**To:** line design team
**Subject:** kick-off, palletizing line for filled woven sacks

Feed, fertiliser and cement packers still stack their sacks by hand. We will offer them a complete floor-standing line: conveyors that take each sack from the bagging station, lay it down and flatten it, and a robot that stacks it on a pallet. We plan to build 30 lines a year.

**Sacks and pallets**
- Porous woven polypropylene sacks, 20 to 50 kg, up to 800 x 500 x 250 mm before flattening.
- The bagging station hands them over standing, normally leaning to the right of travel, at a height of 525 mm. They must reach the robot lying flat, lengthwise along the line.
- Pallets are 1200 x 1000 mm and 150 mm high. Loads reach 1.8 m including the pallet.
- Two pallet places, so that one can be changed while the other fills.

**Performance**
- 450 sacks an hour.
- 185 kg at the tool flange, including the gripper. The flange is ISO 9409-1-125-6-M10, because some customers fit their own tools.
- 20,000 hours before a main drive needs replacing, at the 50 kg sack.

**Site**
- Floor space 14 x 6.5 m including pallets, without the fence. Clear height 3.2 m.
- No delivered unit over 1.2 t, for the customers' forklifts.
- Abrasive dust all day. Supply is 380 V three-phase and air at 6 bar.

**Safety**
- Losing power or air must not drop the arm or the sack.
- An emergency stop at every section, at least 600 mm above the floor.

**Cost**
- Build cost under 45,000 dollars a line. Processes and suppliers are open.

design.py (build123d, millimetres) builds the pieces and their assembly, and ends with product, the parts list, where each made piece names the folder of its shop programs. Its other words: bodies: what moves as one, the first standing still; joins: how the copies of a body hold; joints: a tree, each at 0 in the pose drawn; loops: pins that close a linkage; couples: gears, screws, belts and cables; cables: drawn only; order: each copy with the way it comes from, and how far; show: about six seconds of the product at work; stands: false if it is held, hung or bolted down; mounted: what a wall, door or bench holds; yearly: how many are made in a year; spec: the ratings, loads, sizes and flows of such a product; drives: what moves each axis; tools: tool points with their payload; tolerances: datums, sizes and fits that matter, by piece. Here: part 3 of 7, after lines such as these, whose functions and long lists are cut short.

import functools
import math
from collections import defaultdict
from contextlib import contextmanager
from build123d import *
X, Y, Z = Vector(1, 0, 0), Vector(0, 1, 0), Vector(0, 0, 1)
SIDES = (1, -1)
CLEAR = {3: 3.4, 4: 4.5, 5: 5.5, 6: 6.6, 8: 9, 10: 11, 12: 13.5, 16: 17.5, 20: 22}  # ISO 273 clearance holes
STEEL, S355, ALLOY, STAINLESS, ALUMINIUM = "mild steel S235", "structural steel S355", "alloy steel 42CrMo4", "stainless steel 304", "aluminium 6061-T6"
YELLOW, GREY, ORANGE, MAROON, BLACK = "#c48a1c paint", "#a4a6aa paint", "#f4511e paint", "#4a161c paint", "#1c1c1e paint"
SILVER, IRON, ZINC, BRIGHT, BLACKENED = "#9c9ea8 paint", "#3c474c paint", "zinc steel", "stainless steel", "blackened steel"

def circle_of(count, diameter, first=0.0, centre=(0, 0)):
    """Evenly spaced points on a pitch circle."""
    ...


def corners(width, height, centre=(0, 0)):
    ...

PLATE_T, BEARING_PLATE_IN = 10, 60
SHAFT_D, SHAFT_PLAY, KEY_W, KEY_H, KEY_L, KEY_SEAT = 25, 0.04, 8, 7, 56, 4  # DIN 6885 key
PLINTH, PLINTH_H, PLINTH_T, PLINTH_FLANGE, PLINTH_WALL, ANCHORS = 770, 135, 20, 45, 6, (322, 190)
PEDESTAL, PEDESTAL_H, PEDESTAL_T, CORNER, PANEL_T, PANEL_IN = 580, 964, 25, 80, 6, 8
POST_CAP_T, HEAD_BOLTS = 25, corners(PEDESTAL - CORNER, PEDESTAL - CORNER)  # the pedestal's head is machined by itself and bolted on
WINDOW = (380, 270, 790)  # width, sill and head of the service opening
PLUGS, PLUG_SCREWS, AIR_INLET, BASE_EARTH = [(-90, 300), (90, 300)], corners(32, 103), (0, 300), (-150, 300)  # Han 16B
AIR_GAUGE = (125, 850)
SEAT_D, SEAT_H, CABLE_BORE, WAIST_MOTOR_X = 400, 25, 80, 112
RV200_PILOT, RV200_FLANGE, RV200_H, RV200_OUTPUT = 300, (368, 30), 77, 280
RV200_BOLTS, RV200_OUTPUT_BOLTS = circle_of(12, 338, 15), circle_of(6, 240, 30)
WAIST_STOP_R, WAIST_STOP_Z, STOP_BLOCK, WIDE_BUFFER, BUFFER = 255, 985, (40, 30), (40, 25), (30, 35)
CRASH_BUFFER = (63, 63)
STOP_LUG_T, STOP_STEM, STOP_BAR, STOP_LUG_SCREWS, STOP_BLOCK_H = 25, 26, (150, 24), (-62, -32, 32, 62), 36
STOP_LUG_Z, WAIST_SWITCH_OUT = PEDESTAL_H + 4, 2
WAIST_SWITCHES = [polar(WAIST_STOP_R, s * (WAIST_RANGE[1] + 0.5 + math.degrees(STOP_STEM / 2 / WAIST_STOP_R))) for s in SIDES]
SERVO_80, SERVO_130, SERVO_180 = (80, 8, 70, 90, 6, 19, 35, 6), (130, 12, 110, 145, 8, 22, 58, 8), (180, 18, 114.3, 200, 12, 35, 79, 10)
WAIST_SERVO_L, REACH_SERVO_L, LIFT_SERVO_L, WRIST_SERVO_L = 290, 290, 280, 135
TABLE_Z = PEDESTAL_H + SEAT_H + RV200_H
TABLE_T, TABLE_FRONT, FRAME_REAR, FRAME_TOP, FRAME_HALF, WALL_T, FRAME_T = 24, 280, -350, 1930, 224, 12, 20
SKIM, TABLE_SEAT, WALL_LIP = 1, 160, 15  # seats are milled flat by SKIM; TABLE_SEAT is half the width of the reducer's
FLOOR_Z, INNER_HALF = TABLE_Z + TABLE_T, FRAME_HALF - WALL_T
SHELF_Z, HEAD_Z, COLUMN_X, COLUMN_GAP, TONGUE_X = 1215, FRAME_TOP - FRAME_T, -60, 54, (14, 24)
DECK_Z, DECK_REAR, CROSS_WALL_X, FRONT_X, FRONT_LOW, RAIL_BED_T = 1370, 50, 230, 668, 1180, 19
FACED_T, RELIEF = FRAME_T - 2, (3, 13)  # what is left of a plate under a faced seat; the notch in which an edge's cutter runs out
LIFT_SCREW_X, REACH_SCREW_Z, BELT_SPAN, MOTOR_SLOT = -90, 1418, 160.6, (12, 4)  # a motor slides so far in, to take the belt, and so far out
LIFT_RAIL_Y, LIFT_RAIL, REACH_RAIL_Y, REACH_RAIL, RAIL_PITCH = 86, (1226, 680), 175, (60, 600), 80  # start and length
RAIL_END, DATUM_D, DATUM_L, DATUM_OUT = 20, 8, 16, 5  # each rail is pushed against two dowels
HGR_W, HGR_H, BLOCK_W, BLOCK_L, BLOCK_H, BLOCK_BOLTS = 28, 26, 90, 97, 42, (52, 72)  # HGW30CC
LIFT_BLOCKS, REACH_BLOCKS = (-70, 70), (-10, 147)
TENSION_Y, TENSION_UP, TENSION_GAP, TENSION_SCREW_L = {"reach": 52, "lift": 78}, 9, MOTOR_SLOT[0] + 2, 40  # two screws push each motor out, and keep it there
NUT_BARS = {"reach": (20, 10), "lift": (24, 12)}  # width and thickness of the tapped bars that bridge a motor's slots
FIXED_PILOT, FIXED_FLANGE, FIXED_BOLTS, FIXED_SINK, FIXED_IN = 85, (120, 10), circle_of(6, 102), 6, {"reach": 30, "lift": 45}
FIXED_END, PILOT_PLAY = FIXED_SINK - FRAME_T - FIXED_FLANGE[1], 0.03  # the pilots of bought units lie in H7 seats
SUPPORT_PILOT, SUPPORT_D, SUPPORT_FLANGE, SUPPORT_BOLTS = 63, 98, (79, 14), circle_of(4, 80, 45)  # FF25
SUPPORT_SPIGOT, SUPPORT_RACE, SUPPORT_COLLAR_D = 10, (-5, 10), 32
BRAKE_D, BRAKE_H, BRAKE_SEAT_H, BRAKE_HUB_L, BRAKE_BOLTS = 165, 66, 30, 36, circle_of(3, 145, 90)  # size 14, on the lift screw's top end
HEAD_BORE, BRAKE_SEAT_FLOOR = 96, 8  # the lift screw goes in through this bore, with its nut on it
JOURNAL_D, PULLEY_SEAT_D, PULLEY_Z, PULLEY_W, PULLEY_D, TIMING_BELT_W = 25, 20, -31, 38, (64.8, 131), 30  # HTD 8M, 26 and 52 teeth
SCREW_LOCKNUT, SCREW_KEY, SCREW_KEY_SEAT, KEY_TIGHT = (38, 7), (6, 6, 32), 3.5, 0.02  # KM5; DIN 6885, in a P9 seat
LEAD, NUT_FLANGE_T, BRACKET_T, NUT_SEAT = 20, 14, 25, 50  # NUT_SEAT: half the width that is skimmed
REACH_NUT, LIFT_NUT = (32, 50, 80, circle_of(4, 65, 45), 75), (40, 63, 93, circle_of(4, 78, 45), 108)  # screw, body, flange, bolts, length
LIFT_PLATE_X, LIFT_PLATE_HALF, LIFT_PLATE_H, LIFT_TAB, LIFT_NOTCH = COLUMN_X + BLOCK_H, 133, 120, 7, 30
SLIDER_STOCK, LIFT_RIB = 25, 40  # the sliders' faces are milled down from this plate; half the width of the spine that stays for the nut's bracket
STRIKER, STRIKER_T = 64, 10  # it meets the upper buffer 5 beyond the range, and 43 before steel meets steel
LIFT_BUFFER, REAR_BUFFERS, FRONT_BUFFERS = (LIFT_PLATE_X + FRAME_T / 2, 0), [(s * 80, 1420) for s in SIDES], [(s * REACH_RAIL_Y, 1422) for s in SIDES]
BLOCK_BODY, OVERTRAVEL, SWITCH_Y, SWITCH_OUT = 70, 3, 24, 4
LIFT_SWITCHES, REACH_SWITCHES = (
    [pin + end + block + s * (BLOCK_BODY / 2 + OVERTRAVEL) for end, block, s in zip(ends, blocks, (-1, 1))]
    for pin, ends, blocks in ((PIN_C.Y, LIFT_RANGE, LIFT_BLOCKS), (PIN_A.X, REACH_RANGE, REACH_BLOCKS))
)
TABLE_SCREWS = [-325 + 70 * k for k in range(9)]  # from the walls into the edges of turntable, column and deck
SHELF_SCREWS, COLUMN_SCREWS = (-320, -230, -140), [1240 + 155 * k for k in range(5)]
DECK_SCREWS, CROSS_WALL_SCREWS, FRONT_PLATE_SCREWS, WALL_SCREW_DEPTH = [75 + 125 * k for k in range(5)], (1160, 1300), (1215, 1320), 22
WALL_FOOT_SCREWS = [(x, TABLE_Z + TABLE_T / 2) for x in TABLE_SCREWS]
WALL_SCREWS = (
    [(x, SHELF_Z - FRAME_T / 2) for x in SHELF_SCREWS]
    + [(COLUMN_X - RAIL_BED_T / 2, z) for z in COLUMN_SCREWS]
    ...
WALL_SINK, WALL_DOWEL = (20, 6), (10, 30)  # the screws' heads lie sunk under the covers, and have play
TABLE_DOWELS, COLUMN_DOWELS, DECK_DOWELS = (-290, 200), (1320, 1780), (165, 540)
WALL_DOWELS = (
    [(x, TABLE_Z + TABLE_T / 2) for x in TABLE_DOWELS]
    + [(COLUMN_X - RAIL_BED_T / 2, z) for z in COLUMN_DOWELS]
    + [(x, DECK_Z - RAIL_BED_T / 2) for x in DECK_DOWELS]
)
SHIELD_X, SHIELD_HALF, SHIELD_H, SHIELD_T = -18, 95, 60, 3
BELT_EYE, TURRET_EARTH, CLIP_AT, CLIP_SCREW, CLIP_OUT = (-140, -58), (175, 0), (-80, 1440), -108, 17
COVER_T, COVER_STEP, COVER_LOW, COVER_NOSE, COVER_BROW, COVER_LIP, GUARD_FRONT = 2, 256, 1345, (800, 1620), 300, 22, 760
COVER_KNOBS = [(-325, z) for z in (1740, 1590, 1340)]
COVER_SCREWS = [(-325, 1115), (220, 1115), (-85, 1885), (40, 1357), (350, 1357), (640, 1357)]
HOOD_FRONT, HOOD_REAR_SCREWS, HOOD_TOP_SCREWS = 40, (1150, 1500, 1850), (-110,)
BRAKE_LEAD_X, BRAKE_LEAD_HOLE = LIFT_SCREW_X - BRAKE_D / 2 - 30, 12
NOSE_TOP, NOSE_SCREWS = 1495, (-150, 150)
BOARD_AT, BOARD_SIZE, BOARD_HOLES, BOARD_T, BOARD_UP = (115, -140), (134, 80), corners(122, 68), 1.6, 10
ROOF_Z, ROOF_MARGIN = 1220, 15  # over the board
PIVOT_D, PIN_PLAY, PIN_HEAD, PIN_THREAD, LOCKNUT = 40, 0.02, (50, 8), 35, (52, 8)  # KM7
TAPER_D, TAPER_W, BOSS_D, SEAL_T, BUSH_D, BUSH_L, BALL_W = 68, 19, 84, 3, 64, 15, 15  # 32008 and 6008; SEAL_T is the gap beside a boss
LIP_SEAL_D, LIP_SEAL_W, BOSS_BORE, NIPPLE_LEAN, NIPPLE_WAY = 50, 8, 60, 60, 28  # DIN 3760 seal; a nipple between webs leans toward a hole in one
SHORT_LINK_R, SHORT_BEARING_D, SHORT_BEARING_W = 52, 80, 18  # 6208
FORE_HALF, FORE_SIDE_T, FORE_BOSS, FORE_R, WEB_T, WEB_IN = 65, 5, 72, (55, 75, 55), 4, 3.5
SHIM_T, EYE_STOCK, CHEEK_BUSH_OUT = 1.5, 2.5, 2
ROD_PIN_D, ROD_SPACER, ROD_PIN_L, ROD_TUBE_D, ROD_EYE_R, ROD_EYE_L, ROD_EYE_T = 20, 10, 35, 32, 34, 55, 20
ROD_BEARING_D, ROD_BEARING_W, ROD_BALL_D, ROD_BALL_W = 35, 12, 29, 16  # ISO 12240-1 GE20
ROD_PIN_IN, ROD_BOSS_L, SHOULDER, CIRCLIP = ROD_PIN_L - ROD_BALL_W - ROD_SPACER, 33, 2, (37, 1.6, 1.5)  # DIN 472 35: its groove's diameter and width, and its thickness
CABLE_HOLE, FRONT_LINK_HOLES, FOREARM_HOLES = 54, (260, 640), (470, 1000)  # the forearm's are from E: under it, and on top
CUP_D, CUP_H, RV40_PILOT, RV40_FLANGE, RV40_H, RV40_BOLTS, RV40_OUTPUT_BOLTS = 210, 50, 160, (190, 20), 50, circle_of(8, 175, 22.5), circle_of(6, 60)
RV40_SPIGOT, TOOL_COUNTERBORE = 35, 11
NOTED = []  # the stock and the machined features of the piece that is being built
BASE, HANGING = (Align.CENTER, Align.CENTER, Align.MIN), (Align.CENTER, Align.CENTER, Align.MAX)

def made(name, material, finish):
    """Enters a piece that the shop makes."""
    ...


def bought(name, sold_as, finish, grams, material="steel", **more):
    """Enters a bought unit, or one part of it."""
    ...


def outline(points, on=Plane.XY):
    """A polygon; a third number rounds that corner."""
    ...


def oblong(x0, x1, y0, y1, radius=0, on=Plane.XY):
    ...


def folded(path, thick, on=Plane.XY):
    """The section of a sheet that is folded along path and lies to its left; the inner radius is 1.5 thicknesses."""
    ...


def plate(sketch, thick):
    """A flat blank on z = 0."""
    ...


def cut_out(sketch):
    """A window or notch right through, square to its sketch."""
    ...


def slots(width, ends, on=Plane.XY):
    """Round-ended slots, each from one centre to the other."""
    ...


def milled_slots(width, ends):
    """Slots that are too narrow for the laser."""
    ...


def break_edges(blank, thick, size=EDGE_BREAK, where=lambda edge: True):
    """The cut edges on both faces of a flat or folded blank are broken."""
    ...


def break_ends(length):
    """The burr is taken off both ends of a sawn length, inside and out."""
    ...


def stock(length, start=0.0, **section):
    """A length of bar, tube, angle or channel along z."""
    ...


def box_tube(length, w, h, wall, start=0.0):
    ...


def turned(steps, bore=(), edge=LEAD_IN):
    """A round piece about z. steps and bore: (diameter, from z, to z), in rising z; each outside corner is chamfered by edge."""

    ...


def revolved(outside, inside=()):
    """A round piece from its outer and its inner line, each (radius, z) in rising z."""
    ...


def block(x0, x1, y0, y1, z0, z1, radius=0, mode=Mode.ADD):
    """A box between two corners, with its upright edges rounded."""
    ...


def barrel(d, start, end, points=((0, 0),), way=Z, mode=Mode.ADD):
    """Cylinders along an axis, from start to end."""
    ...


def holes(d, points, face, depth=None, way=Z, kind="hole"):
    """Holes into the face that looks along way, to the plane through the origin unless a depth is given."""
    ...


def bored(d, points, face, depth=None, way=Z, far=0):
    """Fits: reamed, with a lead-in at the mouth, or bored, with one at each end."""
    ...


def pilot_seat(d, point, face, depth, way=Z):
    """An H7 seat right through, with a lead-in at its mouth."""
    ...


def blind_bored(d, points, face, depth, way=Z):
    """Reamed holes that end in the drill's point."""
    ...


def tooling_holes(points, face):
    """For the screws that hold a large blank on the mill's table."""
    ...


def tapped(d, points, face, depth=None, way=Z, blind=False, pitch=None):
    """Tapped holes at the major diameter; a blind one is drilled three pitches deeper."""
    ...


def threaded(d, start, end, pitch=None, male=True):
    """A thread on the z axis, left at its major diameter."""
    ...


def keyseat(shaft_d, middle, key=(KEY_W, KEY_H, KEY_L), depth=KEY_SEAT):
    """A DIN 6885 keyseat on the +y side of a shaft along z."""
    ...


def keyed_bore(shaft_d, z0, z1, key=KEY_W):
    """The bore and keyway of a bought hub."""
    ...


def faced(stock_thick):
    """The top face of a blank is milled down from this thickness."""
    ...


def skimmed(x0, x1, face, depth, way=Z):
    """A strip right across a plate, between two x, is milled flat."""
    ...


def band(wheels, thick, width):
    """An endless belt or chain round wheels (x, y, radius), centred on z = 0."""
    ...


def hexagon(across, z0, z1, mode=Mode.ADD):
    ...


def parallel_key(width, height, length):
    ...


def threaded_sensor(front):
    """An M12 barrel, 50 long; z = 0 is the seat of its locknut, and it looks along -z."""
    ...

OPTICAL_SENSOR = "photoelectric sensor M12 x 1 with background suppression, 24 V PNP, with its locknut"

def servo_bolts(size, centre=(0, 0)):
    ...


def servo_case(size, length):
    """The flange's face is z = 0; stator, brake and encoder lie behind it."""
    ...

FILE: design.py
def servo_rotor(size, length):
    flange, thick, *_, shaft, shaft_l, key = size
    with BuildPart() as p:
        turned([(0.5 * flange, -0.6 * length, -2 * thick), (shaft, -2 * thick, shaft_l)])
        block(-key / 2, key / 2, 0, shaft / 2 + KEY_H - KEY_SEAT, 10, shaft_l - 2)
    return p.part


WAIST_SERVO = REACH_SERVO = "AC servo motor 130 flange, 380 V 3.1 kW 15 N m, 3000 rpm at most, with 24 V brake and 17-bit absolute encoder"
LIFT_SERVO = "AC servo motor 180 flange, 380 V 4.4 kW 28.4 N m, 3000 rpm at most, with 24 V brake and 17-bit absolute encoder"
WRIST_SERVO = "AC servo motor 80 flange, 380 V 750 W 2.39 N m, with 17-bit absolute encoder"


@bought("Waist motor", WAIST_SERVO, BLACK, 11500)
def make_waist_motor():
    return servo_case(SERVO_130, WAIST_SERVO_L)


@bought("Waist motor rotor", WAIST_SERVO, "steel", 3600)
def make_waist_motor_rotor():
    return servo_rotor(SERVO_130, WAIST_SERVO_L)


@bought("Reach motor", REACH_SERVO, BLACK, 11500)
def make_reach_motor():
    return servo_case(SERVO_130, REACH_SERVO_L)


@bought("Reach motor rotor", REACH_SERVO, "steel", 3600)
def make_reach_motor_rotor():
    return servo_rotor(SERVO_130, REACH_SERVO_L)


@bought("Lift motor", LIFT_SERVO, BLACK, 21000)
def make_lift_motor():
    return servo_case(SERVO_180, LIFT_SERVO_L)


@bought("Lift motor rotor", LIFT_SERVO, "steel", 6500)
def make_lift_motor_rotor():
    return servo_rotor(SERVO_180, LIFT_SERVO_L)


@bought("Wrist motor", WRIST_SERVO, BLACK, 2200)
def make_wrist_motor():
    return servo_case(SERVO_80, WRIST_SERVO_L)


@bought("Wrist motor rotor", WRIST_SERVO, "steel", 650)
def make_wrist_motor_rotor():
    return servo_rotor(SERVO_80, WRIST_SERVO_L)


WAIST_REDUCER = "hollow cycloidal reducer RV-200C, 150:1 with its centre gear, main bearings and lip seal"
WRIST_REDUCER = "cycloidal reducer RV-40E, 81:1, with main bearings and lip seal"


@bought("Waist reducer", WAIST_REDUCER, BLACKENED, 26000)
def make_waist_reducer():
    """z = 0 is the underside of the case's flange."""
    with BuildPart() as p:
        turned([(RV200_PILOT - PILOT_PLAY, 1 - SEAT_H, 0), (RV200_FLANGE[0], 0, RV200_FLANGE[1]), (314, RV200_FLANGE[1], RV200_H - 7)], [(100.4, 1 - SEAT_H, 19.9), (296.4, 19.9, 55.1), (RV200_OUTPUT + 0.4, 55.1, RV200_H - 7)])
        holes(CLEAR[12], RV200_BOLTS, RV200_FLANGE[1])
        holes(40.4, [(WAIST_MOTOR_X, 0)], 20, 50)
        barrel(50.4, 7.9, 20, [(WAIST_MOTOR_X, 0)], mode=Mode.SUBTRACT)
    return p.part


@bought("Waist reducer output", WAIST_REDUCER, "steel", 27000)
def make_waist_reducer_output():
    with BuildPart() as p:
        turned([(100, 1 - SEAT_H, 20), (296, 20, 55), (RV200_OUTPUT, 55, RV200_H), (110, RV200_H, RV200_H + 8)], [(CABLE_BORE, 1 - SEAT_H, RV200_H + 8)])
        tapped(16, RV200_OUTPUT_BOLTS, RV200_H, 30)
    return p.part


@bought("Waist reducer input", WAIST_REDUCER, "steel", 350)
def make_waist_reducer_input():
    with BuildPart() as p:
        turned([(40, 1 - SEAT_H, 8), (50, 8, 19.8)])
        keyed_bore(SERVO_130[5], -SEAT_H, 10, SERVO_130[7])
    return p.part


@bought("Wrist reducer", WRIST_REDUCER, BLACKENED, 5200)
def make_wrist_reducer():
    """z = 0 is the top of the case's flange."""
    with BuildPart() as p:
        turned([(155, 8 - RV40_H, -RV40_FLANGE[1]), (RV40_FLANGE[0], -RV40_FLANGE[1], 0), (RV40_PILOT - PILOT_PLAY, 0, 14)], [(120.4, 8 - RV40_H, -30.1), (134.4, -30.1, -9.9), (42.4, -9.9, 0.1), (32.4, 0.1, 14)])
        holes(CLEAR[8], RV40_BOLTS, 0, RV40_FLANGE[1])
    return p.part


@bought("Wrist reducer output", WRIST_REDUCER, "steel", 3800)
def make_wrist_reducer_output():
    with BuildPart() as p:
        turned([(RV40_SPIGOT - 0.03, -RV40_H - 5, -RV40_H), (120, -RV40_H, -30), (134, -30, -10)])
        tapped(10, [(-y, x) for x, y in RV40_OUTPUT_BOLTS], -RV40_H, 20, -Z)
    return p.part


@bought("Wrist reducer input", WRIST_REDUCER, "steel", 280)
def make_wrist_reducer_input():
    with BuildPart() as p:
        turned([(42, -9.8, 0), (32, 0, 42)])
        keyed_bore(SERVO_80[5], 13, 42, SERVO_80[7])
    return p.part


def rail_holes(rail):
    """Along a rail, from its start."""
    gaps = (rail[1] - 2 * RAIL_END) // RAIL_PITCH
    return [rail[1] / 2 + RAIL_PITCH * (k - gaps / 2) for k in range(gaps + 1)]


def profile_rail(rail):
    """It lies along x on z = 0."""
    a = HGR_W / 2
    waisted = [(a, 0), (a, 8), (a - 4, 11), (a - 4, 15), (a, 18), (a, HGR_H)]
    with BuildPart() as p:
        extrude(outline(waisted + [(-y, z) for y, z in waisted[::-1]], Plane.YZ), amount=rail[1], dir=X)
        holes(CLEAR[8], [(x, 0) for x in rail_holes(rail)], HGR_H)
        holes(14, [(x, 0) for x in rail_holes(rail)], HGR_H, 12)
    return p.part


LINEAR_GUIDE = "profile rail linear guide HGW30, rail with sealed ball blocks"


@bought("Lift rail", LINEAR_GUIDE, "steel", 3040)
def make_lift_rail():
    return profile_rail(LIFT_RAIL)


@bought("Reach rail", LINEAR_GUIDE, "steel", 2680)
def make_reach_rail():
    return profile_rail(REACH_RAIL)


@bought("Guide block", LINEAR_GUIDE, "#3f7a4a paint", 1160)
def make_guide_block():
    a, b = HGR_W / 2 + 0.03, BLOCK_W / 2
    half = [(b, BLOCK_H), (b, 24), (30, 24), (30, 6), (a, 6), (a, 8), (a - 4, 11.03), (a - 4, 14.97), (a, 17.97), (a, HGR_H + 0.03)]
    with BuildPart() as p:
        extrude(outline(half + [(-y, z) for y, z in half[::-1]], Plane.YZ), amount=BLOCK_L / 2, both=True)
        tapped(10, corners(*BLOCK_BOLTS), BLOCK_H, BLOCK_H - 24)
    return p.part


LIFT_SPAN, REACH_SPAN = HEAD_Z - SHELF_Z, FRONT_X - CROSS_WALL_X  # between the plates that carry each screw
REACH_SUPPORT_Z, LIFT_SUPPORT_Z = REACH_SPAN + FACED_T, LIFT_SPAN + FACED_T + BRAKE_SEAT_FLOOR  # the seats of their floating bearings
BRAKE_Z = LIFT_SPAN + FACED_T + BRAKE_SEAT_H
REACH_SCREW = "ball screw 32 x 20 with machined ends and flanged nut"
LIFT_SCREW = "ball screw 40 x 20, two starts, with machined ends and a flanged heavy-load nut of eight circuits, Ca 90 kN"

def ball_screw(d, start, support, braked=False):
    """z = 0 is the inner face of the plate at the driven end. A hexagon socket in each end holds it while its locknut is tightened."""
    seat, shoulder, collar = PULLEY_Z - PULLEY_W, support + SUPPORT_RACE[0], support - SUPPORT_SPIGOT - 1
    end = BRAKE_Z if braked else support + SUPPORT_FLANGE[1]
    keyed = [(PULLEY_SEAT_D, seat, PULLEY_Z)] + [(PULLEY_SEAT_D, end, end + BRAKE_HUB_L)] * braked
    track = [(d, start, collar), (SUPPORT_COLLAR_D, collar, shoulder)] if d > SUPPORT_COLLAR_D else [(d, start, shoulder)]
    steps = [keyed[0], (JOURNAL_D, PULLEY_Z, start), *track, (JOURNAL_D, shoulder, end), *keyed[1:]]
    with BuildPart() as p:
        turned(steps)
        for _, z0, z1 in keyed:
            keyseat(PULLEY_SEAT_D, (z0 + z1) / 2, (SCREW_KEY[0] - KEY_TIGHT, *SCREW_KEY[1:]), SCREW_KEY_SEAT)
        for z in (seat, steps[-1][2] - 8):
            hexagon(8, z, z + 8, Mode.SUBTRACT)
        threaded(JOURNAL_D, PULLEY_Z, FIXED_END + 2, 1.5)
    return p.part


def ball_nut(size):
    """Its flange lies on z = 0, its body hangs below."""
    d, body, flange, bolts, length = size
    with BuildPart() as p:
        turned([(body, NUT_FLANGE_T - length, 0), (flange, 0, NUT_FLANGE_T)], [(d + 0.1, NUT_FLANGE_T - length, NUT_FLANGE_T)])
        holes(CLEAR[8], bolts, NUT_FLANGE_T)
    return p.part


@bought("Reach screw", REACH_SCREW, "steel", 2950)
def make_reach_screw():
    return ball_screw(REACH_NUT[0], FIXED_IN["reach"], REACH_SUPPORT_Z)


@bought("Reach nut", REACH_SCREW, "steel", 950)
def make_reach_nut():
    return ball_nut(REACH_NUT)


@bought("Lift screw", LIFT_SCREW, "steel", 6900)
def make_lift_screw():
    return ball_screw(LIFT_NUT[0], FIXED_IN["lift"], LIFT_SUPPORT_Z, braked=True)


@bought("Lift nut", LIFT_SCREW, "steel", 1900)
def make_lift_nut():
    return ball_nut(LIFT_NUT)


@bought("Screw key", "parallel key DIN 6885 A 6x6x32", "steel", 9)
def make_screw_key():
    return parallel_key(*SCREW_KEY)


FIXED_UNIT, LIFT_FIXED_UNIT = (f"flanged fixed-end bearing cartridge, {rows} angular-contact 25TAC62" for rows in ("three", "four"))
SUPPORT_UNIT = "floating-end bearing unit FF25, deep-groove 6205"


def fixed_bearing(top):
    flange_d, flange_t = FIXED_FLANGE
    with BuildPart() as p:
        turned([(flange_d, FIXED_END, FIXED_END + flange_t), (FIXED_PILOT - PILOT_PLAY, FIXED_END + flange_t, top)], [(40.2, FIXED_END, -14.05), (50.2, -14.05, top - 9.95), (40.2, top - 9.95, top)])
        holes(CLEAR[8], FIXED_BOLTS, FIXED_END, flange_t, -Z)
    return p.part


def fixed_race(top):
    """The inner rings and their collars, which the locknut clamps on the screw's shoulder."""
    with BuildPart() as p:
        turned([(40, FIXED_END, -14), (50, -14, top - 10), (40, top - 10, top)], [(JOURNAL_D, FIXED_END, top)])
    return p.part


@bought("Fixed bearing", FIXED_UNIT, BLACKENED, 2000)
def make_fixed_bearing():
    return fixed_bearing(FIXED_IN["reach"])


@bought("Fixed bearing race", FIXED_UNIT, "steel", 480)
def make_fixed_bearing_race():
    return fixed_race(FIXED_IN["reach"])


@bought("Lift fixed bearing", LIFT_FIXED_UNIT, BLACKENED, 2400)
def make_lift_fixed_bearing():
    return fixed_bearing(FIXED_IN["lift"])


@bought("Lift fixed bearing race", LIFT_FIXED_UNIT, "steel", 640)
def make_lift_fixed_bearing_race():
    return fixed_race(FIXED_IN["lift"])


@bought("Floating bearing", SUPPORT_UNIT, BLACKENED, 520)
def make_floating_bearing():
    half = SUPPORT_FLANGE[0] / 2
    with BuildPart() as p:
        barrel(SUPPORT_D, 0, SUPPORT_FLANGE[1])
        block(-half, half, -half, half, 0, SUPPORT_FLANGE[1], mode=Mode.INTERSECT)
        barrel(SUPPORT_PILOT - PILOT_PLAY, -SUPPORT_SPIGOT, 0)
        holes(CLEAR[8], SUPPORT_BOLTS, SUPPORT_FLANGE[1])
        holes(34.2, [(0, 0)], SUPPORT_FLANGE[1], SUPPORT_FLANGE[1] + SUPPORT_SPIGOT)
    return p.part


@bought("Floating bearing race", SUPPORT_UNIT, "steel", 45)
def make_floating_bearing_race():
    with BuildPart() as p:
        turned([(34, *SUPPORT_RACE)], [(JOURNAL_D, *SUPPORT_RACE)])
    return p.part


SCREW_BRAKE = "spring-applied brake size 14, 60 N m, released by 24 V 50 W, with its flange, rotor and keyed hub"


@bought("Screw brake", SCREW_BRAKE, "#3a3c40 paint", 4900)
def make_screw_brake():
    """It holds the lift screw itself, and so the arm, whatever becomes of belt, pulleys or motor."""
    with BuildPart() as p:
        turned([(BRAKE_D, 0, BRAKE_H)], [(60, 0, 7.9), (124.4, 7.9, 22.1), (60, 22.1, BRAKE_H)])
        holes(CLEAR[8], BRAKE_BOLTS, BRAKE_H)
    return p.part


@bought("Screw brake hub", SCREW_BRAKE, "steel", 650)
def make_screw_brake_hub():
    with BuildPart() as p:
        turned([(45, 0, 8), (124, 8, 22), (45, 22, BRAKE_HUB_L)], [(PULLEY_SEAT_D, 0, BRAKE_HUB_L)])
        block(-3, 3, 0, PULLEY_SEAT_D / 2 + 2.8, 0, BRAKE_HUB_L, mode=Mode.SUBTRACT)
    return p.part


def timing_pulley(d, shaft, key, flanged=True):
    """A set screw lies under the belt's track."""
    with BuildPart() as p:
        turned([(d + 8, -PULLEY_W, 2 - PULLEY_W), (d, 2 - PULLEY_W, -2), (d + 8, -2, 0)] if flanged else [(d, -PULLEY_W, 0)])
        holes(9, [(0, -12)], -d / 2, d / 2 - shaft / 2 - 12, -Y)
        tapped(8, [(0, -12)], -shaft / 2 - 12, 13, -Y)
        keyed_bore(shaft, -PULLEY_W, 0, key)
    return p.part


@bought("Screw pulley", "timing pulley HTD 52-8M-30 without flanges, bore 20 with keyway", BLACKENED, 3300)
def make_screw_pulley():
    """The belt slides on over it, once the motor is pushed in."""
    return timing_pulley(PULLEY_D[1], PULLEY_SEAT_D, 6, flanged=False)


@bought("Reach motor pulley", "timing pulley HTD 26-8M-30, bore 22 with keyway", BLACKENED, 820)
def make_reach_motor_pulley():
    return timing_pulley(PULLEY_D[0], SERVO_130[5], SERVO_130[7])


@bought("Lift motor pulley", "timing pulley HTD 26-8M-30, bore 35 with keyway", BLACKENED, 650)
def make_lift_motor_pulley():
    return timing_pulley(PULLEY_D[0], SERVO_180[5], SERVO_180[7])


@bought("Timing belt", "timing belt HTD 640-8M-30", "black rubber", 110, "rubber")
def make_timing_belt():
    with BuildPart() as p:
        band([(0, 0, PULLEY_D[1] / 2), (BELT_SPAN, 0, PULLEY_D[0] / 2)], 3, TIMING_BELT_W)
    return p.part


@bought("Taper cup", "tapered roller bearing 32008", "steel", 150)
def make_taper_cup():
    """z = 0 is its outer face, behind the lip seal."""
    with BuildPart() as p:
        revolved([(TAPER_D / 2 - 0.5, -TAPER_W), (TAPER_D / 2, 0.5 - TAPER_W), (TAPER_D / 2, 0)], [(26.05, -TAPER_W), (31.05, 0)])
    return p.part


@bought("Taper cone", "tapered roller bearing 32008", "steel", 130)
def make_taper_cone():
    with BuildPart() as p:
        revolved([(26, -TAPER_W), (31, 0)], [(PIVOT_D / 2, -TAPER_W), (PIVOT_D / 2, 0)])
    return p.part


@bought("Lip seal", "rotary shaft seal DIN 3760 AS 50 x 68 x 8", "black rubber", 22, "rubber NBR")
def make_lip_seal():
    """z = 0 is flush with the end of the boss; it stops on the bearing's cup."""
    r, lip = TAPER_D / 2, LIP_SEAL_D / 2
    with BuildPart() as p:
        revolved([(r, -LIP_SEAL_W), (r, 0)], [(r - 2.4, -LIP_SEAL_W), (r - 2.4, 1 - LIP_SEAL_W), (lip + 2, 1 - LIP_SEAL_W), (lip, -5.5), (lip, -5), (lip + 1, -3), (lip + 1, 0)])
    return p.part


@bought("Grease nipple", "grease nipple DIN 71412 A M8 x 1", ZINC, 4)
def make_grease_nipple():
    with BuildPart() as p:
        revolved([(4, -5.5), (4, 0), (2.2, 5), (2.2, 6), (3.25, 7.5), (2, 9.5)])
        hexagon(9, 0, 3)
        threaded(8, -5.5, 0, 1)
    return p.part


@bought("Circlip", "internal circlip DIN 472 35 x 1.5", BLACKENED, 3, "spring steel", flexible=True)
def make_circlip():
    groove, _, thick = CIRCLIP
    with BuildPart() as p:
        barrel(groove, 0, thick)
        holes(groove - 5.5, [(0.6, 0)], thick)
        block(0, groove, -5, 5, 0, thick, mode=Mode.SUBTRACT)
    return p.part


@bought("Link bearing", "sealed ball bearing 6008-2RS", "steel", 130)
def make_link_bearing():
    with BuildPart() as p:
        turned([(TAPER_D, 0, BALL_W)], [(52.2, 0, 4.95), (56.2, 4.95, 10.05), (52.2, 10.05, BALL_W)], 0.3)
    return p.part


@bought("Link bearing race", "sealed ball bearing 6008-2RS", "steel", 70)
def make_link_bearing_race():
    with BuildPart() as p:
        turned([(52, 0, 5), (56, 5, 10), (52, 10, BALL_W)], [(PIVOT_D, 0, BALL_W)], 0.3)
    return p.part


@bought("Short link bearing", "sealed ball bearing 6208-2RS", "steel", 240)
def make_short_link_bearing():
    with BuildPart() as p:
        turned([(SHORT_BEARING_D, 0, SHORT_BEARING_W)], [(53.2, 0, 4.95), (60.2, 4.95, 13.05), (53.2, 13.05, SHORT_BEARING_W)], 0.3)
    return p.part


@bought("Short link bearing race", "sealed ball bearing 6208-2RS", "steel", 130)
def make_short_link_bearing_race():
    with BuildPart() as p:
        turned([(53, 0, 5), (60, 5, 13), (53, 13, SHORT_BEARING_W)], [(PIVOT_D, 0, SHORT_BEARING_W)], 0.3)
    return p.part


ROD_BEARING = "spherical plain bearing GE20, PTFE fabric, sealed, C0 70 kN or more"


@bought("Rod bearing", ROD_BEARING, "steel", 28)
def make_rod_bearing():
    with BuildPart() as p:
        turned([(ROD_BEARING_D, -ROD_BEARING_W / 2, ROD_BEARING_W / 2)], edge=0.3)
        Sphere(ROD_BALL_D / 2 + 0.03, mode=Mode.SUBTRACT)
    return p.part


@bought("Rod bearing ball", ROD_BEARING, "steel", 35)
def make_rod_bearing_ball():
    with BuildPart() as p:
        Sphere(ROD_BALL_D / 2)
        Cylinder(ROD_BALL_D, ROD_BALL_W, mode=Mode.INTERSECT)
        holes(ROD_PIN_D, [(0, 0)], ROD_BALL_W / 2, ROD_BALL_W)
    return p.part


@bought("Shim", "shim rings DIN 988 40 x 50, chosen in steps of 0.1 to the gap, 1.5 nominal", "steel", 8)
def make_shim():
    with BuildPart() as p:
        barrel(LIP_SEAL_D, 0, SHIM_T)
        holes(PIVOT_D + 0.1, [(0, 0)], SHIM_T)
    return p.part


def bearing_nut(d, outside, thick):
    with BuildPart() as p:
        barrel(outside, 0, thick)
        with PolarLocations(outside / 2, 4):
            Box(4, 5, thick, align=BASE, mode=Mode.SUBTRACT)
        tapped(d, [(0, 0)], thick, pitch=1.5)
    return p.part


@bought("Locknut", "self-locking bearing nut KM7, M35 x 1.5", BLACKENED, 60)
def make_locknut():
    return bearing_nut(PIN_THREAD, *LOCKNUT)


@bought("Screw locknut", "self-locking bearing nut KM5, M25 x 1.5", BLACKENED, 30)
def make_screw_locknut():
    return bearing_nut(JOURNAL_D, *SCREW_LOCKNUT)


@bought("Rod pin", "shoulder screw ISO 7379 20 x 35, M16, with a locking patch", BLACKENED, 185)
def make_rod_pin():
    """z = 0 is the end of the shoulder."""
    with BuildPart() as p:
        turned([(16, -22, 0), (ROD_PIN_D - PIN_PLAY, 0, ROD_PIN_L), (30, ROD_PIN_L, ROD_PIN_L + 14)], edge=0.3)
        hexagon(10, ROD_PIN_L + 6, ROD_PIN_L + 14, Mode.SUBTRACT)
        threaded(16, -22, 0)
    return p.part


@bought("Cover knob", "knurled thumb screw M6 x 12, head 20", "black plastic", 14, "PA6")
def make_cover_knob():
    with BuildPart() as p:
        turned([(6, -12, 0), (12, 0, 12), (20, 12, 24)], edge=0.6)
        threaded(6, -12, 0)
    return p.part


def buffer(d, height, stud_d=8):
    with BuildPart() as p:
        revolved([(stud_d / 2, -stud_d - 1), (stud_d / 2, 0), (d / 2, 0), (d / 2, height - 6), (d / 2 - 4, height)])
        threaded(stud_d, -stud_d - 1, 0)
    return p.part


@bought("Crash buffer", "urethane buffer 63 x 63 with an M10 stud", "#d08a2a plastic", 250, "rubber")
def make_crash_buffer():
    return buffer(*CRASH_BUFFER, 10)


@bought("Buffer", "urethane buffer 30 x 35 with an M8 stud", "#d08a2a plastic", 38, "rubber")
def make_buffer():
    return buffer(*BUFFER)


@bought("Wide buffer", "urethane buffer 40 x 25 with an M8 stud", "#d08a2a plastic", 48, "rubber")
def make_wide_buffer():
    return buffer(*WIDE_BUFFER)


PROXIMITY_SWITCH = "flush inductive proximity switch M12 x 1, 4 mm, 24 V PNP normally closed, with its locknut"


@bought("Proximity switch", PROXIMITY_SWITCH, "chrome", 35, "brass")
def make_proximity_switch():
    return threaded_sensor(RAIL_BED_T + SWITCH_OUT)


@bought("Waist switch", PROXIMITY_SWITCH, "chrome", 35, "brass")
def make_waist_switch():
    return threaded_sensor(PEDESTAL_T + WAIST_SWITCH_OUT)


@bought("Belt eye", OPTICAL_SENSOR, "chrome", 30, "brass")
def make_belt_eye():
    """It watches the edge of the lift belt; if that goes, the screw's own brake drops in."""
    return threaded_sensor(FRAME_T + 2)


@bought("Cable clip", "rubber-lined P-clip for a 28 mm bundle, M6", "black rubber", 22)
def make_cable_clip():
    """The bundle runs along y, above the origin."""
    foot = CLIP_SCREW - CLIP_AT[0]
    with BuildPart() as p:
        barrel(2 * CLIP_OUT - 1, -7.5, 7.5, [(0, CLIP_OUT)], Y)
        block(foot - 8, 0, -7.5, 7.5, 0, 2)
        barrel(28, -7.5, 7.5, [(0, CLIP_OUT)], Y, Mode.SUBTRACT)
        holes(CLEAR[6], [(foot, 0)], 2)
    return p.part


@bought("Grease plug", "screw plug M8 with a sealing washer", ZINC, 10)
def make_grease_plug():
    with BuildPart() as p:
        barrel(8, -12, 0)
        barrel(14, 0, 5)
        hexagon(5, 1, 5, Mode.SUBTRACT)
        threaded(8, -12, 0)
    return p.part


@bought("Base plug", "heavy-duty connector Han-Modular 16B, bulkhead housing with keyed inserts, 500 V 40 A", "#8d9094 paint", 300, "aluminium")
def make_base_plug():
    with BuildPart() as p:
        block(-22, 22, -57, 57, 0, 4, 4)
        block(-21, 21, -46, 46, 4, 28, 4)
        block(-17, 17, -41, 41, -22, 0)
        block(-17, 17, -41, 41, 16, 28, mode=Mode.SUBTRACT)
        holes(CLEAR[4], PLUG_SCREWS, 4)
    return p.part


@bought("Air inlet", "bulkhead push-in fitting M16 for 10 mm tube", "chrome", 45, "brass")
def make_air_inlet():
    with BuildPart() as p:
        barrel(16, -20, 18)
        hexagon(21, 0, 6)
        holes(10, [(0, 0)], 18, 38)
        threaded(16, -20, 0)
    return p.part


@bought("Air gauge", "pressure gauge 50, 0 to 10 bar, with a rear stem M12 x 1.5 and a push-in fitting for 4 mm tube", "chrome", 95, "brass")
def make_air_gauge():
    with BuildPart() as p:
        turned([(12, -16, 0), (50, 0, 26)], edge=1)
        holes(44, [(0, 0)], 26, 2)
        holes(4, [(0, 0)], -16, 10, -Z)
        threaded(12, -15, 0, 1.5)
    return p.part


def grommet(rim, hole, bore, wall):
    with BuildPart() as p:
        turned([(rim, -2, 0), (hole, 0, wall), (rim, wall, wall + 2)], [(bore, -2, wall + 2)])
    return p.part


@bought("Grommet", "open rubber grommet for a 54 mm hole", "black rubber", 11, "rubber")
def make_grommet():
    return grommet(CABLE_HOLE + 6, CABLE_HOLE, CABLE_HOLE - 8, WEB_T)


@bought("Lead grommet", "rubber cable grommet for a 12 mm hole", "black rubber", 1, "rubber")
def make_lead_grommet():
    return grommet(BRAKE_LEAD_HOLE + 3, BRAKE_LEAD_HOLE, 6.5, COVER_T)


@bought("Board spacer", "nylon spacer 4.2 x 7 x 10", "white plastic", 0.3, "PA6")
def make_board_spacer():
    with BuildPart() as p:
        barrel(7, 0, BOARD_UP)
        holes(4.2, [(0, 0)], BOARD_UP)
    return p.part


# ---------------------------------------------------------------- Pedestal
ANCHOR_HOLES = corners(2 * ANCHORS[0], 2 * ANCHORS[1]) + corners(2 * ANCHORS[1], 2 * ANCHORS[0])  # M20 floor anchors
PANEL_W, PANEL_Z = PEDESTAL - 2 * CORNER, (PLINTH_H, PEDESTAL_H - PEDESTAL_T)


@made("Plinth channel", STEEL, MAROON)
def make_plinth_channel():
    """Four of them lie in a ring, each butting on the next."""
    with BuildPart() as p:
        stock(PLINTH - PLINTH_FLANGE, -PLINTH / 2, type="channel", w=PLINTH_H - PLINTH_T, h=PLINTH_FLANGE, wall=PLINTH_WALL)
        break_ends(p.part)
    return p.part


@made("Plinth plate", STEEL, MAROON)
def make_plinth_plate():
    with BuildPart() as p:
        plate(oblong(-PLINTH / 2, PLINTH / 2, -PLINTH / 2, PLINTH / 2, 5), PLINTH_T)
        cut_out(oblong(-200, 200, -200, 200, 40))
        holes(CLEAR[20], ANCHOR_HOLES, PLINTH_T)
        break_edges(p.part, PLINTH_T)
    return p.part


@made("Anchor tube", STEEL, MAROON)
def make_anchor_tube():
    """A floor anchor clamps through it."""
    with BuildPart() as p:
        stock(PLINTH_H - PLINTH_T, type="tube", d=34, wall=6)
    return p.part


@made("Corner post", STEEL, MAROON)
def make_corner_post():
    with BuildPart() as p:
        box_tube(PANEL_Z[1] - POST_CAP_T - PANEL_Z[0], CORNER, CORNER, 5)
        holes(6, [(0, 60)], CORNER / 2, 5, X)  # vent
    return p.part


@made("Post cap", STEEL, MAROON)
def make_post_cap():
    with BuildPart() as p:
        plate(oblong(-CORNER / 2, CORNER / 2, -CORNER / 2, CORNER / 2, 10), POST_CAP_T)
        tapped(20, [(0, 0)], POST_CAP_T)
    return p.part


def panel():
    plate(oblong(-PANEL_W / 2, PANEL_W / 2, PANEL_Z[0], PANEL_Z[1] - 2), PANEL_T)


@made("Side panel", STEEL, MAROON)
def make_side_panel():
    with BuildPart() as p:
        panel()
    return p.part


@made("Front panel", STEEL, MAROON)
def make_front_panel():
    with BuildPart() as p:
        panel()
        cut_out(oblong(-WINDOW[0] / 2, WINDOW[0] / 2, *WINDOW[1:], 15))
        tapped(12, [AIR_GAUGE], PANEL_T, pitch=1.5)
        break_edges(p.part, PANEL_T)
    return p.part


@made("Connector panel", STEEL, MAROON)
def make_connector_panel():
    with BuildPart() as p:
        panel()
        for u, v in PLUGS:
            cut_out(oblong(u - 17.5, u + 17.5, v - 41.5, v + 41.5))
            tapped(4, [(u + du, v + dv) for du, dv in PLUG_SCREWS], PANEL_T)
        tapped(16, [AIR_INLET], PANEL_T)
        tapped(6, [BASE_EARTH], PANEL_T)
    return p.part


@made("Pedestal top", STEEL, MAROON)
def make_pedestal_top():
    half = PEDESTAL / 2
    with BuildPart() as p:
        plate(oblong(-half, half, -half, half, 10), PEDESTAL_T)
        holes(CABLE_BORE, [(0, 0)], PEDESTAL_T)
        bored(SERVO_130[2], [(WAIST_MOTOR_X, 0)], PEDESTAL_T)
        holes(CLEAR[20], HEAD_BOLTS, PEDESTAL_T)
        tapped(12, WAIST_SWITCHES, PEDESTAL_T, pitch=1)
        tooling_holes(circle_of(6, 350, 30), PEDESTAL_T)
        tapped(8, servo_bolts(SERVO_130, (WAIST_MOTOR_X, 0)), 0, 15.5, -Z, blind=True)
        break_edges(p.part, PEDESTAL_T)
    return p.part


@made("Reducer seat", STEEL, MAROON)
def make_reducer_seat():
    """Its H7 bore and the motor's are finished in the welded head, and set the pinion's mesh."""
    with BuildPart() as p:
        turned([(SEAT_D, 0, SEAT_H)], [(RV200_PILOT, 0, SEAT_H)], 1)
        tapped(12, RV200_BOLTS, SEAT_H)
        tooling_holes(circle_of(4, 370), SEAT_H)
    return p.part


@made("Stop block", S355, MAROON)
def make_stop_block():
    """It is welded right through, and flush under its buffers."""
    with BuildPart() as p:
        stock(STOP_BLOCK_H, type="rect", w=STOP_BLOCK[0], h=STOP_BLOCK[1])
        tapped(8, [(0, WAIST_STOP_Z - PEDESTAL_H)], STOP_BLOCK[1] / 2, STOP_BLOCK[1], Y)
    return p.part


# ---------------------------------------------------------------- Turning frame
FRAME = "#2a2326 paint"
LIFT_MOTOR_AT, REACH_MOTOR_AT = (LIFT_SCREW_X - BELT_SPAN, 0), (0, REACH_SCREW_Z - BELT_SPAN)
WALL_EDGE = FRAME_HALF - WALL_T / 2


def spot_face(d, point, left, way):
    """A flat seat, milled after welding into the face of a frame plate that looks along way, until so much is left. Gives its height."""
    face = FRAME_T * (way == Z)
    holes(d, [point], face, FRAME_T - left, way, "spot")
    return face - way.Z * (FRAME_T - left)


def drive_seats(screw, motor, size, outside):
    """A screw's fixed bearing, faced and bored after welding, square to the rails; and its motor in slots that tension the belt."""
    left, away = FRAME_T - FIXED_SINK, (Vector(motor) - Vector(screw)).normalized()
    seat = spot_face(FIXED_FLANGE[0] + 2, screw, left, outside)
    pilot_seat(FIXED_PILOT, screw, seat, left, outside)
    tapped(8, [tuple(Vector(screw) + away * u + Z.cross(away) * v)[:2] for u, v in FIXED_BOLTS], seat, left, outside)
    ends = lambda p: [(p[0] + away.X * shift, p[1] + away.Y * shift) for shift in (-MOTOR_SLOT[0], MOTOR_SLOT[1])]
    slots(size[2] + 0.5, [ends(motor)])
    milled_slots(max(CLEAR[size[4]], 10), [ends(p) for p in servo_bolts(size, motor)])


def wall_edges(screws, thick, dowels=(), edges=(-INNER_HALF, INNER_HALF), axis=Y):
    """Edges that are milled to fit between the walls, with the screws' and the dowels' holes in the middle of their thickness."""
    for edge in edges:
        way = axis * math.copysign(1, edge)
        NOTED.append({"kind": "edge", "way": tuple(way), "out": abs(edge)})
        tapped(10, [(place, thick / 2) for place in screws], edge, WALL_SCREW_DEPTH, way, blind=True)
        if dowels:
            blind_bored(WALL_DOWEL[0], [(place, thick / 2) for place in dowels], edge, WALL_SCREW_DEPTH, way)


@made("Turntable", STEEL, FRAME)
def make_turntable():
    top = SKIM + TABLE_T
    with BuildPart() as p:
        plate(outline([(FRAME_REAR, -INNER_HALF), (COVER_STEP, -INNER_HALF), (TABLE_FRONT, -60, 30), (TABLE_FRONT, 60, 30), (COVER_STEP, INNER_HALF), (FRAME_REAR, INNER_HALF)]), top)
        skimmed(-TABLE_SEAT, TABLE_SEAT, 0, SKIM, -Z)
        bored(110, [(0, 0)], top, TABLE_T, far=SKIM)
        tooling_holes(corners(360, 120) + corners(390, 320), top)
        wall_edges(TABLE_SCREWS, top + SKIM, TABLE_DOWELS)
        holes(CLEAR[16], RV200_OUTPUT_BOLTS, top)
        holes(CLEAR[12], [(WAIST_STOP_R, y) for y in STOP_LUG_SCREWS], top)
        tapped(4, [(BOARD_AT[0] + u, BOARD_AT[1] + v) for u, v in BOARD_HOLES], top, 10, blind=True)
        tapped(6, [TURRET_EARTH], top, 10, blind=True)
        break_edges(p.part, top, where=lambda edge: not FRAME_REAR + 1 < edge.center().X < COVER_STEP)
    return p.part


@made("Stop lug", STEEL, FRAME)
def make_stop_lug():
    """y = 0 is the underside of the turntable."""
    (length, bar), stem = STOP_BAR, STOP_STEM / 2
    half = [(stem, STOP_LUG_Z - TABLE_Z + SKIM, 2), (stem, -bar, 6), (length / 2, -bar, 4), (length / 2, 0)]
    with BuildPart() as p:
        plate(outline(half + [(-x, y, *r) for x, y, *r in half[::-1]]), STOP_LUG_T)
        tapped(12, [(x, STOP_LUG_T / 2) for x in STOP_LUG_SCREWS], 0, bar, Y)
    return p.part


def frame_wall(outside):
    """outside: the way that its counterbored face looks."""
    foot, nose, ledge, post = TABLE_Z - 4, GUARD_FRONT - 1, DECK_Z + WALL_LIP, COLUMN_X + WALL_LIP
    face = WALL_T * (outside == Z)
    with BuildPart() as p:
        plate(outline([(FRAME_REAR, foot), (COVER_STEP, foot), (COVER_STEP, FLOOR_Z), (FRONT_X, FRONT_LOW + 1), (nose, FRONT_LOW + 1, 5), (nose, ledge), (post, ledge, 25), (post, FRAME_TOP), (FRAME_REAR, FRAME_TOP, 4)]), WALL_T)
        cut_out(oblong(-290, -135, 1260, 1820, 40))
        cut_out(oblong(-30, 160, 1140, 1300, 30))
        holes(CLEAR[10], WALL_FOOT_SCREWS + WALL_SCREWS, face, WALL_T, outside, "drilled")
        holes(WALL_SINK[0], WALL_FOOT_SCREWS + WALL_SCREWS, face, WALL_SINK[1], outside, "counterbore")
        bored(WALL_DOWEL[0], WALL_DOWELS, face, WALL_T, outside)
        tooling_holes([(-300, 1150), (-320, 1800), (-105, 1630), (-90, 1150), (300, 1300), (600, 1250)], WALL_T)
        tapped(6, COVER_KNOBS + COVER_SCREWS, WALL_T)
        tapped(6, [(z, WALL_T / 2) for z in HOOD_REAR_SCREWS], FRAME_REAR, 12, -X, blind=True)
        tapped(6, [(x, WALL_T / 2) for x in HOOD_TOP_SCREWS], FRAME_TOP, 12, Y, blind=True)
        break_edges(p.part, WALL_T)
    return p.part


@made("Left frame wall", STEEL, FRAME)
def make_left_frame_wall():
    return frame_wall(Z)


@made("Right frame wall", STEEL, FRAME)
def make_right_frame_wall():
    return frame_wall(-Z)


def column_plate(rear, tongue, width, stud_d):
    """The outline of the shelf and of the head plate: a tongue in front carries the buffer."""
    half = [(rear, width), (COLUMN_X, width), (COLUMN_X, 90, 10), (tongue, 55, 10)]
    plate(outline([(x, -y, *r) for x, y, *r in half] + half[::-1]), FRAME_T)
    tapped(stud_d, [LIFT_BUFFER], FRAME_T)


@made("Shelf", STEEL, FRAME)
def make_shelf():
    with BuildPart() as p:
        column_plate(FRAME_REAR + 4, TONGUE_X[0], INNER_HALF, 8)
        wall_edges(SHELF_SCREWS, FRAME_T)
        tapped(12, [BELT_EYE], FRAME_T, pitch=1)
        drive_seats((LIFT_SCREW_X, 0), LIFT_MOTOR_AT, SERVO_180, -Z)
        holes(60, [(LIFT_MOTOR_AT[0], s * 150) for s in SIDES], FRAME_T)
        tooling_holes(corners(180, 380, (-195, 0)), FRAME_T)
    return p.part


@made("Tension lug", STEEL, FRAME)
def make_tension_lug():
    with BuildPart() as p:
        plate(outline([(-10, -TENSION_UP), (10, -TENSION_UP), (10, 11, 5), (-10, 11, 5)]), PLATE_T)
        tapped(8, [(0, 0)], PLATE_T)
    return p.part


def nut_bar(size, width, thick):
    """It takes two of a motor's screws, and spreads their pull beside the slots."""
    reach = servo_bolts(size)[0][0]
    with BuildPart() as p:
        plate(oblong(-reach - width / 2, reach + width / 2, -width / 2, width / 2, 4), thick)
        tapped(size[4], [(s * reach, 0) for s in SIDES], thick)
    return p.part


@made("Reach nut bar", S355, BLACKENED)
def make_reach_nut_bar():
    return nut_bar(SERVO_130, *NUT_BARS["reach"])


@made("Lift nut bar", S355, BLACKENED)
def make_lift_nut_bar():
    return nut_bar(SERVO_180, *NUT_BARS["lift"])


@made("Pulley shield", STEEL, FRAME)
def make_pulley_shield():
    """It hangs under the shelf, between the lift screw's pulley and the cables that rise through the waist."""
    with BuildPart() as p:
        plate(outline([(-SHIELD_HALF, 0), (-SHIELD_HALF, -SHIELD_H, 15), (SHIELD_HALF, -SHIELD_H, 15), (SHIELD_HALF, 0)]), SHIELD_T)
    return p.part


@made("Head plate", STEEL, FRAME)
def make_head_plate():
    """It is faced and bored after welding, in line with the shelf's seat, and stays clear of the walls."""
    with BuildPart() as p:
        column_plate(LIFT_SCREW_X - 75, TONGUE_X[1], INNER_HALF - 2, 10)
        seat = spot_face(BRAKE_D + 2, (LIFT_SCREW_X, 0), FACED_T, Z)
        pilot_seat(HEAD_BORE, (LIFT_SCREW_X, 0), seat, FACED_T)
        tapped(8, [(LIFT_SCREW_X + u, v) for u, v in BRAKE_BOLTS], seat)
        tooling_holes(corners(50, 300, (LIFT_SCREW_X - 30, 0)), FRAME_T)
    return p.part


@made("Brake seat", STEEL, BLACKENED)
def make_brake_seat():
    """Its spigot centres it in the head plate; the screw's floating bearing lies inside it, and the brake on top."""
    with BuildPart() as p:
        turned([(HEAD_BORE - PILOT_PLAY, -SUPPORT_SPIGOT, 0), (BRAKE_D, 0, BRAKE_SEAT_H)], [(SUPPORT_PILOT, -SUPPORT_SPIGOT, BRAKE_SEAT_FLOOR), (SUPPORT_D + 2, BRAKE_SEAT_FLOOR, BRAKE_SEAT_H)])
        holes(CLEAR[8], BRAKE_BOLTS, BRAKE_SEAT_H)
        tapped(8, SUPPORT_BOLTS, BRAKE_SEAT_FLOOR, BRAKE_SEAT_FLOOR + SUPPORT_SPIGOT)
    return p.part


def datum_places(rail):
    return [(x, -(HGR_W + DATUM_D) / 2) for x in (rail[0] + 60, sum(rail) - 60)]

def rail_bed(start, length, inner, rail, rail_y, wall_screws, dowels, switches=(), either_side=False):
    """It lies along x, with the rail's screws on y = 0; it is faced after welding."""
    edges = (inner - rail_y, INNER_HALF - rail_y)
    with BuildPart() as p:
        plate(oblong(start, start + length, *edges), RAIL_BED_T)
        faced(FRAME_T)
        tapped(8, [(rail[0] + x, 0) for x in rail_holes(rail)], RAIL_BED_T)
        bored(DATUM_D, datum_places(rail), RAIL_BED_T)
        wall_edges(wall_screws, RAIL_BED_T, dowels, edges if either_side else edges[1:])
        if switches:
            tapped(12, [(x, SWITCH_Y) for x in switches], RAIL_BED_T, pitch=1)
    return p.part


DOWNWARD_RAIL = (-sum(LIFT_RAIL), LIFT_RAIL[1])  # the right bed's x runs downward


@made("Left lift bed", STEEL, FRAME)
def make_left_lift_bed():
    return rail_bed(SHELF_Z, LIFT_SPAN, COLUMN_GAP, LIFT_RAIL, LIFT_RAIL_Y, COLUMN_SCREWS, COLUMN_DOWELS, LIFT_SWITCHES)


@made("Right lift bed", STEEL, FRAME)
def make_right_lift_bed():
    return rail_bed(-HEAD_Z, LIFT_SPAN, COLUMN_GAP, DOWNWARD_RAIL, LIFT_RAIL_Y, [-z for z in COLUMN_SCREWS], [-z for z in COLUMN_DOWELS])


@made("Reach bed", STEEL, FRAME)
def make_reach_bed():
    return rail_bed(DECK_REAR, FRONT_X - DECK_REAR, 2 * REACH_RAIL_Y - INNER_HALF, REACH_RAIL, REACH_RAIL_Y, DECK_SCREWS, DECK_DOWELS, REACH_SWITCHES, either_side=True)


@made("Cross wall", STEEL, FRAME)
def make_cross_wall():
    half = [(INNER_HALF, FLOOR_Z + 1), (INNER_HALF, DECK_Z - RAIL_BED_T), (112, DECK_Z - RAIL_BED_T, 8), (112, 1445, 15), (40, REACH_SCREW_Z + 45, 15)]
    with BuildPart() as p:
        plate(outline(half + [(-y, z, *r) for y, z, *r in half[::-1]]), FRAME_T)
        cut_out(oblong(-150, 150, FLOOR_Z + 35, 1310, 30))
        seat = spot_face(SUPPORT_D + 2, (0, REACH_SCREW_Z), FACED_T, -Z)
        pilot_seat(SUPPORT_PILOT, (0, REACH_SCREW_Z), seat, FACED_T, -Z)
        tapped(8, [(u, REACH_SCREW_Z + v) for u, v in SUPPORT_BOLTS], seat, FACED_T, -Z)
        tapped(10, REAR_BUFFERS, FRAME_T)
        wall_edges(CROSS_WALL_SCREWS, FRAME_T, axis=X)
        tooling_holes(corners(340, 220, (0, 1220)), FRAME_T)
    return p.part


@made("Board roof", STEEL, FRAME)
def make_board_roof():
    """It keeps grit and grease off the switch board."""
    (x, y), (length, width) = BOARD_AT, (size / 2 + ROOF_MARGIN for size in BOARD_SIZE)
    front = CROSS_WALL_X - FRAME_T
    with BuildPart() as p:
        plate(outline([(x - length, y - width, 10), (front, y - width), (front, y + width), (x - length, y + width, 10)]), SHIELD_T)
    return p.part


@made("Front plate", STEEL, FRAME)
def make_front_plate():
    ledge, (deep, high) = DECK_Z + WALL_LIP + 1, RELIEF
    notch = [(INNER_HALF, ledge - high), (INNER_HALF - deep, ledge - high, 1), (INNER_HALF - deep, ledge, 1)]
    half = [(INNER_HALF, FRONT_LOW), *notch, (FRAME_HALF - 1, ledge), (FRAME_HALF - 1, NOSE_TOP, 5)]
    with BuildPart() as p:
        plate(outline(half + [(-y, z, *r) for y, z, *r in half[::-1]]), FRAME_T)
        drive_seats((0, REACH_SCREW_Z), REACH_MOTOR_AT, SERVO_130, Z)
        tapped(8, FRONT_BUFFERS, FRAME_T)
        wall_edges(FRONT_PLATE_SCREWS, FRAME_T, axis=X)
        tooling_holes(corners(260, 150, (0, 1290)), FRAME_T)
        tapped(6, [(y, FRAME_T / 2) for y in NOSE_SCREWS], NOSE_TOP, 12, Y, blind=True)
    return p.part


def side_cover(hand):
    """It lies on z = 0, and its sloping edge is folded toward the arm; hand -1 is the mirror image."""
    nose, brow = Vector(COVER_NOSE), Vector(COVER_BROW, FRAME_TOP)
    edge = (brow - nose).normalized()
    bend = 2.5 * COVER_T
    with BuildPart() as p:
        flat = [(FRAME_REAR, TABLE_Z), (COVER_STEP, TABLE_Z), (COVER_STEP, COVER_LOW), (nose.X, COVER_LOW, 5), tuple(nose)[:2], tuple(brow)[:2], (FRAME_REAR, FRAME_TOP, 4)]
        extrude(outline(flat), amount=COVER_T, dir=Z)
        across = Plane(nose + edge * 10, x_dir=Z.cross(edge) * -1, z_dir=-edge)
        extrude(folded([(-5, 0), (bend + COVER_T, 0), (bend + COVER_T, -COVER_LIP)], COVER_T, across), amount=(brow - nose).length - 20, dir=edge)
        holes(CLEAR[6], COVER_KNOBS + COVER_SCREWS, COVER_T)
        if hand < 0:
            mirror(about=Plane.XY, mode=Mode.REPLACE)
        break_edges(p.part, COVER_T)
    return p.part


@made("Left cover", "steel DC01", ORANGE)
def make_left_cover():
    return side_cover(1)


@made("Right cover", "steel DC01", ORANGE)
def make_right_cover():
    return side_cover(-1)


@made("Hood", "steel DC01", ORANGE)
def make_hood():
    """The back and the roof of the column, with vent slots for the lift motor and holes for the screw's brake and its lead."""
    with BuildPart() as p:
        extrude(folded([(FRAME_REAR, TABLE_Z), (FRAME_REAR, FRAME_TOP), (HOOD_FRONT, FRAME_TOP)], COVER_T, Plane.XZ), amount=FRAME_HALF + COVER_T, both=True)
        slots(8, [((-120, 1300 + 25 * k), (120, 1300 + 25 * k)) for k in range(8)], Plane.YZ)
        barrel(BRAKE_D + 5, FRAME_TOP, FRAME_TOP + COVER_T, [(LIFT_SCREW_X, 0)], mode=Mode.SUBTRACT)
        holes(BRAKE_LEAD_HOLE, [(BRAKE_LEAD_X, 0)], FRAME_TOP + COVER_T, COVER_T)
        holes(CLEAR[6], [(s * WALL_EDGE, z) for s in SIDES for z in HOOD_REAR_SCREWS], FRAME_REAR - COVER_T, COVER_T, -X)
        holes(CLEAR[6], [(x, s * WALL_EDGE) for s in SIDES for x in HOOD_TOP_SCREWS], FRAME_TOP + COVER_T, COVER_T)
        break_edges(p.part, COVER_T)
    return p.part


@made("Belt guard", "steel DC01", FRAME)
def make_belt_guard():
    """It wraps the reach drive's pulleys."""
    with BuildPart() as p:
        extrude(folded([(FRONT_X, NOSE_TOP), (GUARD_FRONT, NOSE_TOP), (GUARD_FRONT, FRONT_LOW), (FRONT_X + FRAME_T + 2, FRONT_LOW)], COVER_T, Plane.XZ), amount=FRAME_HALF - 1, both=True)
        holes(CLEAR[6], [(FRONT_X + FRAME_T / 2, y) for y in NOSE_SCREWS], NOSE_TOP + COVER_T, COVER_T)
        break_edges(p.part, COVER_T)
    return p.part


@made("Switch board", "FR4", "#1f6b3a plastic")
def make_switch_board():
    with BuildPart() as p:
        plate(oblong(-BOARD_SIZE[0] / 2, BOARD_SIZE[0] / 2, -BOARD_SIZE[1] / 2, BOARD_SIZE[1] / 2), BOARD_T)
        holes(4.3, BOARD_HOLES, BOARD_T)
    return p.part


# ---------------------------------------------------------------- Sliders
def block_bolts(blocks, rails):
    return [p for along in blocks for across in rails for p in corners(*BLOCK_BOLTS, (along, across))]


def nut_seat(size, centre):
    """It is faced after welding, square to the blocks' seats."""
    holes(size[1] + 0.5, [centre], BRACKET_T)
    skimmed(centre[0] - NUT_SEAT, centre[0] + NUT_SEAT, BRACKET_T, SKIM)
    tapped(8, [(centre[0] + u, centre[1] + v) for u, v in size[3]], BRACKET_T - SKIM, 15, blind=True)


@made("Lift slider plate", STEEL, FRAME)
def make_lift_slider_plate():
    """y points up from the pin; the buffers meet the tab below and the striker in the notch above. The blocks' seats are faced after welding."""
    h, w = LIFT_PLATE_H, LIFT_PLATE_HALF
    half = [(56, -h - LIFT_TAB, 5), (70, -h), (w, -h, 5), (w, h, 5), (STRIKER / 2 + 4, h), (STRIKER / 2 + 2, h - LIFT_NOTCH)]
    with BuildPart() as p:
        plate(outline(half + [(-x, y, *r) for x, y, *r in half[::-1]]), SLIDER_STOCK)
        holes(CLEAR[10], [(x, y) for y, x in block_bolts(LIFT_BLOCKS, (-LIFT_RAIL_Y, LIFT_RAIL_Y))], SLIDER_STOCK)
        tooling_holes(corners(50, 170, (0, -15)), SLIDER_STOCK)
        for x0, x1 in ((-w, -LIFT_RIB), (LIFT_RIB, w)):
            skimmed(x0, x1, SLIDER_STOCK, SLIDER_STOCK - FRAME_T)
    return p.part


@made("Striker", STEEL, FRAME)
def make_striker():
    half = STRIKER / 2
    with BuildPart() as p:
        plate(oblong(-half, half, -half, half, 12), STRIKER_T)
    return p.part


def faced_eye(x0, x1, thick):
    """The eye of a fork: both faces are milled between two x, and the pin's seat is bored, after welding."""
    skimmed(x0, x1, thick, EYE_STOCK)
    skimmed(x0, x1, 0, EYE_STOCK, -Z)
    bored(PIVOT_D, [(0, 0)], thick - EYE_STOCK, thick - 2 * EYE_STOCK, far=EYE_STOCK)
